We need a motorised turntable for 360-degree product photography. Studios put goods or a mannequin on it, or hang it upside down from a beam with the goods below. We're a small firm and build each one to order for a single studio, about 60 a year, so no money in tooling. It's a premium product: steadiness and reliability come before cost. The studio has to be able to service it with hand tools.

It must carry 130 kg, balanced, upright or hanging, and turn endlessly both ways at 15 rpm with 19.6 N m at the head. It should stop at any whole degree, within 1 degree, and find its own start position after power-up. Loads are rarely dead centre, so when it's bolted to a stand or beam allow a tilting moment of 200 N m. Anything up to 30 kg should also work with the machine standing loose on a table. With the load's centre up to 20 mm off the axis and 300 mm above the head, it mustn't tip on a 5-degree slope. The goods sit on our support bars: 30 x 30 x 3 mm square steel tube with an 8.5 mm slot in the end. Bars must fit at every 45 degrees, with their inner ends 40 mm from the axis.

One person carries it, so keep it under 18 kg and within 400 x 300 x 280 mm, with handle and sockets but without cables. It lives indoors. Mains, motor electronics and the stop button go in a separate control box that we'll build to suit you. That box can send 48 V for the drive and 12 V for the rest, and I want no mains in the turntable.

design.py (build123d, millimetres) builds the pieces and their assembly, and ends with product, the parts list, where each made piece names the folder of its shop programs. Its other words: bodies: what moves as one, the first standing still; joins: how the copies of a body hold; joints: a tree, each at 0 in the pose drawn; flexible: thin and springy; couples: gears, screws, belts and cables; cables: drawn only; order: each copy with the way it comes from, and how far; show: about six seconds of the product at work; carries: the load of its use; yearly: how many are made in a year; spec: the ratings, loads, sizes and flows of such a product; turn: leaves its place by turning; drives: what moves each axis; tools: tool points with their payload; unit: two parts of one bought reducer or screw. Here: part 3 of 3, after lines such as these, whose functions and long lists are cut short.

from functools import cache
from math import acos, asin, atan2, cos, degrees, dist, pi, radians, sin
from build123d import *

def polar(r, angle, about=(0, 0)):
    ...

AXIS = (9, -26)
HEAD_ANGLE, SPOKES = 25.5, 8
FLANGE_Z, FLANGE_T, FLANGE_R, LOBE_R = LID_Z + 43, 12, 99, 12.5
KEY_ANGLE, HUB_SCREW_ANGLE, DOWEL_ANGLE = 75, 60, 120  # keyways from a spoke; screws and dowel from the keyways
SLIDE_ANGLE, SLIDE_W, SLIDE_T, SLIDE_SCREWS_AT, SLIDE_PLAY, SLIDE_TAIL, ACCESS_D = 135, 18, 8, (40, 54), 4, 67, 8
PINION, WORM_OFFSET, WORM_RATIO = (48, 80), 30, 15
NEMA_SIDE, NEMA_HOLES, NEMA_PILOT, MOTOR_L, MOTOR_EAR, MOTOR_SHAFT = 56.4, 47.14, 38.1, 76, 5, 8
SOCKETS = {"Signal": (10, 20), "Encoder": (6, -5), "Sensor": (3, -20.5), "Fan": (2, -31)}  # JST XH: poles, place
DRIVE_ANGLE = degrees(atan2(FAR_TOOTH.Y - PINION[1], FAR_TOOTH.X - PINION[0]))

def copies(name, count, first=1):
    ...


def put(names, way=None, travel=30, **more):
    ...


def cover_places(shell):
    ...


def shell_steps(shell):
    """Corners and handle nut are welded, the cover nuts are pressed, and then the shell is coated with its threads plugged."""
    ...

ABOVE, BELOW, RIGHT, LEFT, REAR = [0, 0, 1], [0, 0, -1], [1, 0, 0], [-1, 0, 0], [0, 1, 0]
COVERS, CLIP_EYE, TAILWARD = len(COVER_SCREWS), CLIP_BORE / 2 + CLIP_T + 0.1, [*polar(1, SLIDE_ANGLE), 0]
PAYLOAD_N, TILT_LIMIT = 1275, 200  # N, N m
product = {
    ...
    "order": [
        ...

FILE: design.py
        {"group": "gearmotor", "steps": [
            put(["Reducer case-1", "Reducer wheel-1", "Reducer worm-1"]), put(["Motor stator-1", "Motor rotor-1"], LEFT), put(copies("Motor screw", 4), LEFT, MOTOR_L + 24),
            put(["Encoder-1", "Code wheel-1"], LEFT, 20), put(copies("Encoder screw", 2), LEFT, 20),
            put("@drive shaft", BELOW, 70), put("Shaft washer-1", ABOVE, 10), put("Shaft screw-1", ABOVE, 20)]},
        put("Reducer packing-1", ABOVE, 10), put("@gearmotor", ABOVE, 170), put(copies("Reducer screw", 4), BELOW, 20),
        put("Pulley sleeve-1", BELOW, 65), put("Spindle key-1", [*polar(1, HEAD_ANGLE + KEY_ANGLE), 0], 8),
        put("Output pulley-1", BELOW, 45), put("Tab washer-1", BELOW, 15), put("Spindle nut-1", BELOW, 15),
        {"group": "belt", "steps": [put("Belt-1"), put("Drive pulley-1", path=[[AXIS[0] - PINION[0] + 20, AXIS[1] - PINION[1], 0], [0, 0, -30]])]},
        put("Pulley key-1", [*polar(1, DRIVE_ANGLE), 0], 8), put("@belt", BELOW, 65), put("Shaft washer-2", BELOW, 10), put("Shaft screw-2", BELOW, 20),
        {"group": "idler roller", "steps": [
            put("Idler roller-1"), put(["Idler bearing outer-1", "Idler bearing inner-1"], BELOW, 20), put(["Idler bearing outer-2", "Idler bearing inner-2"], BELOW, 15),
            put("Idler circlip-1", BELOW, 10)]},
        {"group": "idler", "steps": [put("Idler slide-1"), put("Idler spacer-1", BELOW, 10), put("@idler roller", BELOW, 15), put("Idler axle-1", BELOW)]},
        put("@idler", path=[[*polar(SLIDE_PLAY, SLIDE_ANGLE), 0], [0, 0, -70]]), put(copies("Slide washer", 2), BELOW, 10), put(copies("Slide screw", 2), BELOW, 20),
        {"group": "jack", "steps": [put("Jack block-1"), put("Jack screw-1", TAILWARD, 20)]},
        put("@jack", BELOW), put(copies("Block screw", 2), BELOW, 20),
        put(copies("Post", 4), ABOVE), put(copies("Post screw", 4), BELOW),
        {"group": "board", "steps": [put("Terminal board-1"), put([f"{name} socket-1" for name in SOCKETS], ABOVE, 10)]},
        put("@board", ABOVE), put(copies("Board screw", 4), ABOVE, 15),
        {"group": "fan", "steps": [put("Fan bracket-1"), put("Fan-1", LEFT), put(copies("Fan screw", 4), RIGHT, 20)]},
        put("@fan", LEFT), put(copies("Bracket screw", 2), LEFT, 85),
        put([*copies("Encoder plug", 2), "Fan plug-1"], ABOVE, 15), put(copies("Cable clip", 2), ABOVE, 15), put(copies("Clip screw", 2), ABOVE, 130),
        {"group": "lid", "steps": [put("Top plate-1"), put(["Motor receptacle-1", "Signal receptacle-1"], RIGHT, 20), put(copies("Receptacle screw", 8), RIGHT, 15),
                                   put("Cable clip-3", BELOW, 15), put("Clip screw-3", BELOW, 70)]},
        put("@lid", ABOVE, 120), put(copies("Post washer", 4), ABOVE, 10), put(copies("Post bolt", 4), ABOVE), put(copies("Housing screw", 6, 7), ABOVE, 20),
        put(["Motor plug-1", "Signal plug-1"], ABOVE, 15), put("Earth lug-1", RIGHT, 15), put("Earth washer-1", RIGHT, 15), put("Earth nut-1", RIGHT, 70),
        # The sensor's gap and its place under the middle of the slots are set with the disc clamped on for trial, while the shells are off and both nuts can be reached.
        {"group": "sensor", "steps": [put("Home sensor-1"), put("Sensor nut-2", ABOVE, 15), put("Sensor plate-1", ABOVE, 10), put("Sensor nut-1", ABOVE, 10)]},
        put("@sensor", ABOVE, 40), put(copies("Sensor screw", 2), ABOVE, 15), put("Sensor plug-1", ABOVE, 15),
        # Each shell comes in 1 low, is lifted against the lid and screwed to it; the base plate closes the box last.
        {"group": "rear shell", "steps": [*shell_steps("Rear shell-1"), put(copies("Tie nut", 2), BELOW, 10)]}, put("@rear shell", path=[BELOW, [0, 160, 0]]),
        put([f"Cover screw-{k}" for k in cover_places("Rear shell-1")], ABOVE, 15), put(copies("Tie screw", 2), ABOVE, 15),
        {"group": "front shell", "steps": shell_steps("Front shell-1")}, put("@front shell", path=[BELOW, [0, -120, 0]]),
        put([f"Cover screw-{k}" for k in cover_places("Front shell-1")], ABOVE, 15),
        put("Base plate-1", BELOW), put(copies("Cover screw", COVERS + 4, COVERS + 1), BELOW, 15), put(copies("Foot", 4), BELOW, 10),
        put("Handle-1", LEFT), put(copies("Handle screw", 2), LEFT, 45),
        put("Index disc-1", ABOVE, 50), put("Hub nut-1", ABOVE, 45),
        {"group": "flange", "steps": [put("Flange-1"), put(copies("Bar key", SPOKES), BELOW, 10), put(copies("Clamp screw", SPOKES), ABOVE, 25)]},
        put("@flange", ABOVE), put(copies("Hub screw", 3), ABOVE), put("Soft ring-1", ABOVE, 10),
    ],
    "show": [*[step for angle in (30, 60, 90) for step in ({"move": {"turn": angle}, "seconds": 0.6}, {"move": {"turn": angle}, "seconds": 0.3})],
             {"move": {"turn": 360}, "seconds": 3.3, "steady": True}],
    "spec": {"grams": 16900, "volts": 48, "loads": [{"joint": "turn", "newton_metres": 19.6}, {"on": "Handle-1", "newtons": 170, "way": LEFT},
                                                    {"on": "Flange-1", "newtons": PAYLOAD_N, "way": BELOW, "at": [AXIS[0], AXIS[1] - round(1000 * TILT_LIMIT / PAYLOAD_N), FLANGE_Z + FLANGE_T]},  # bolted down
                                                    {"on": "Flange-1", "newtons": PAYLOAD_N, "way": ABOVE}]},  # hanging from a beam by the mounting nuts, given as an upward pull
}
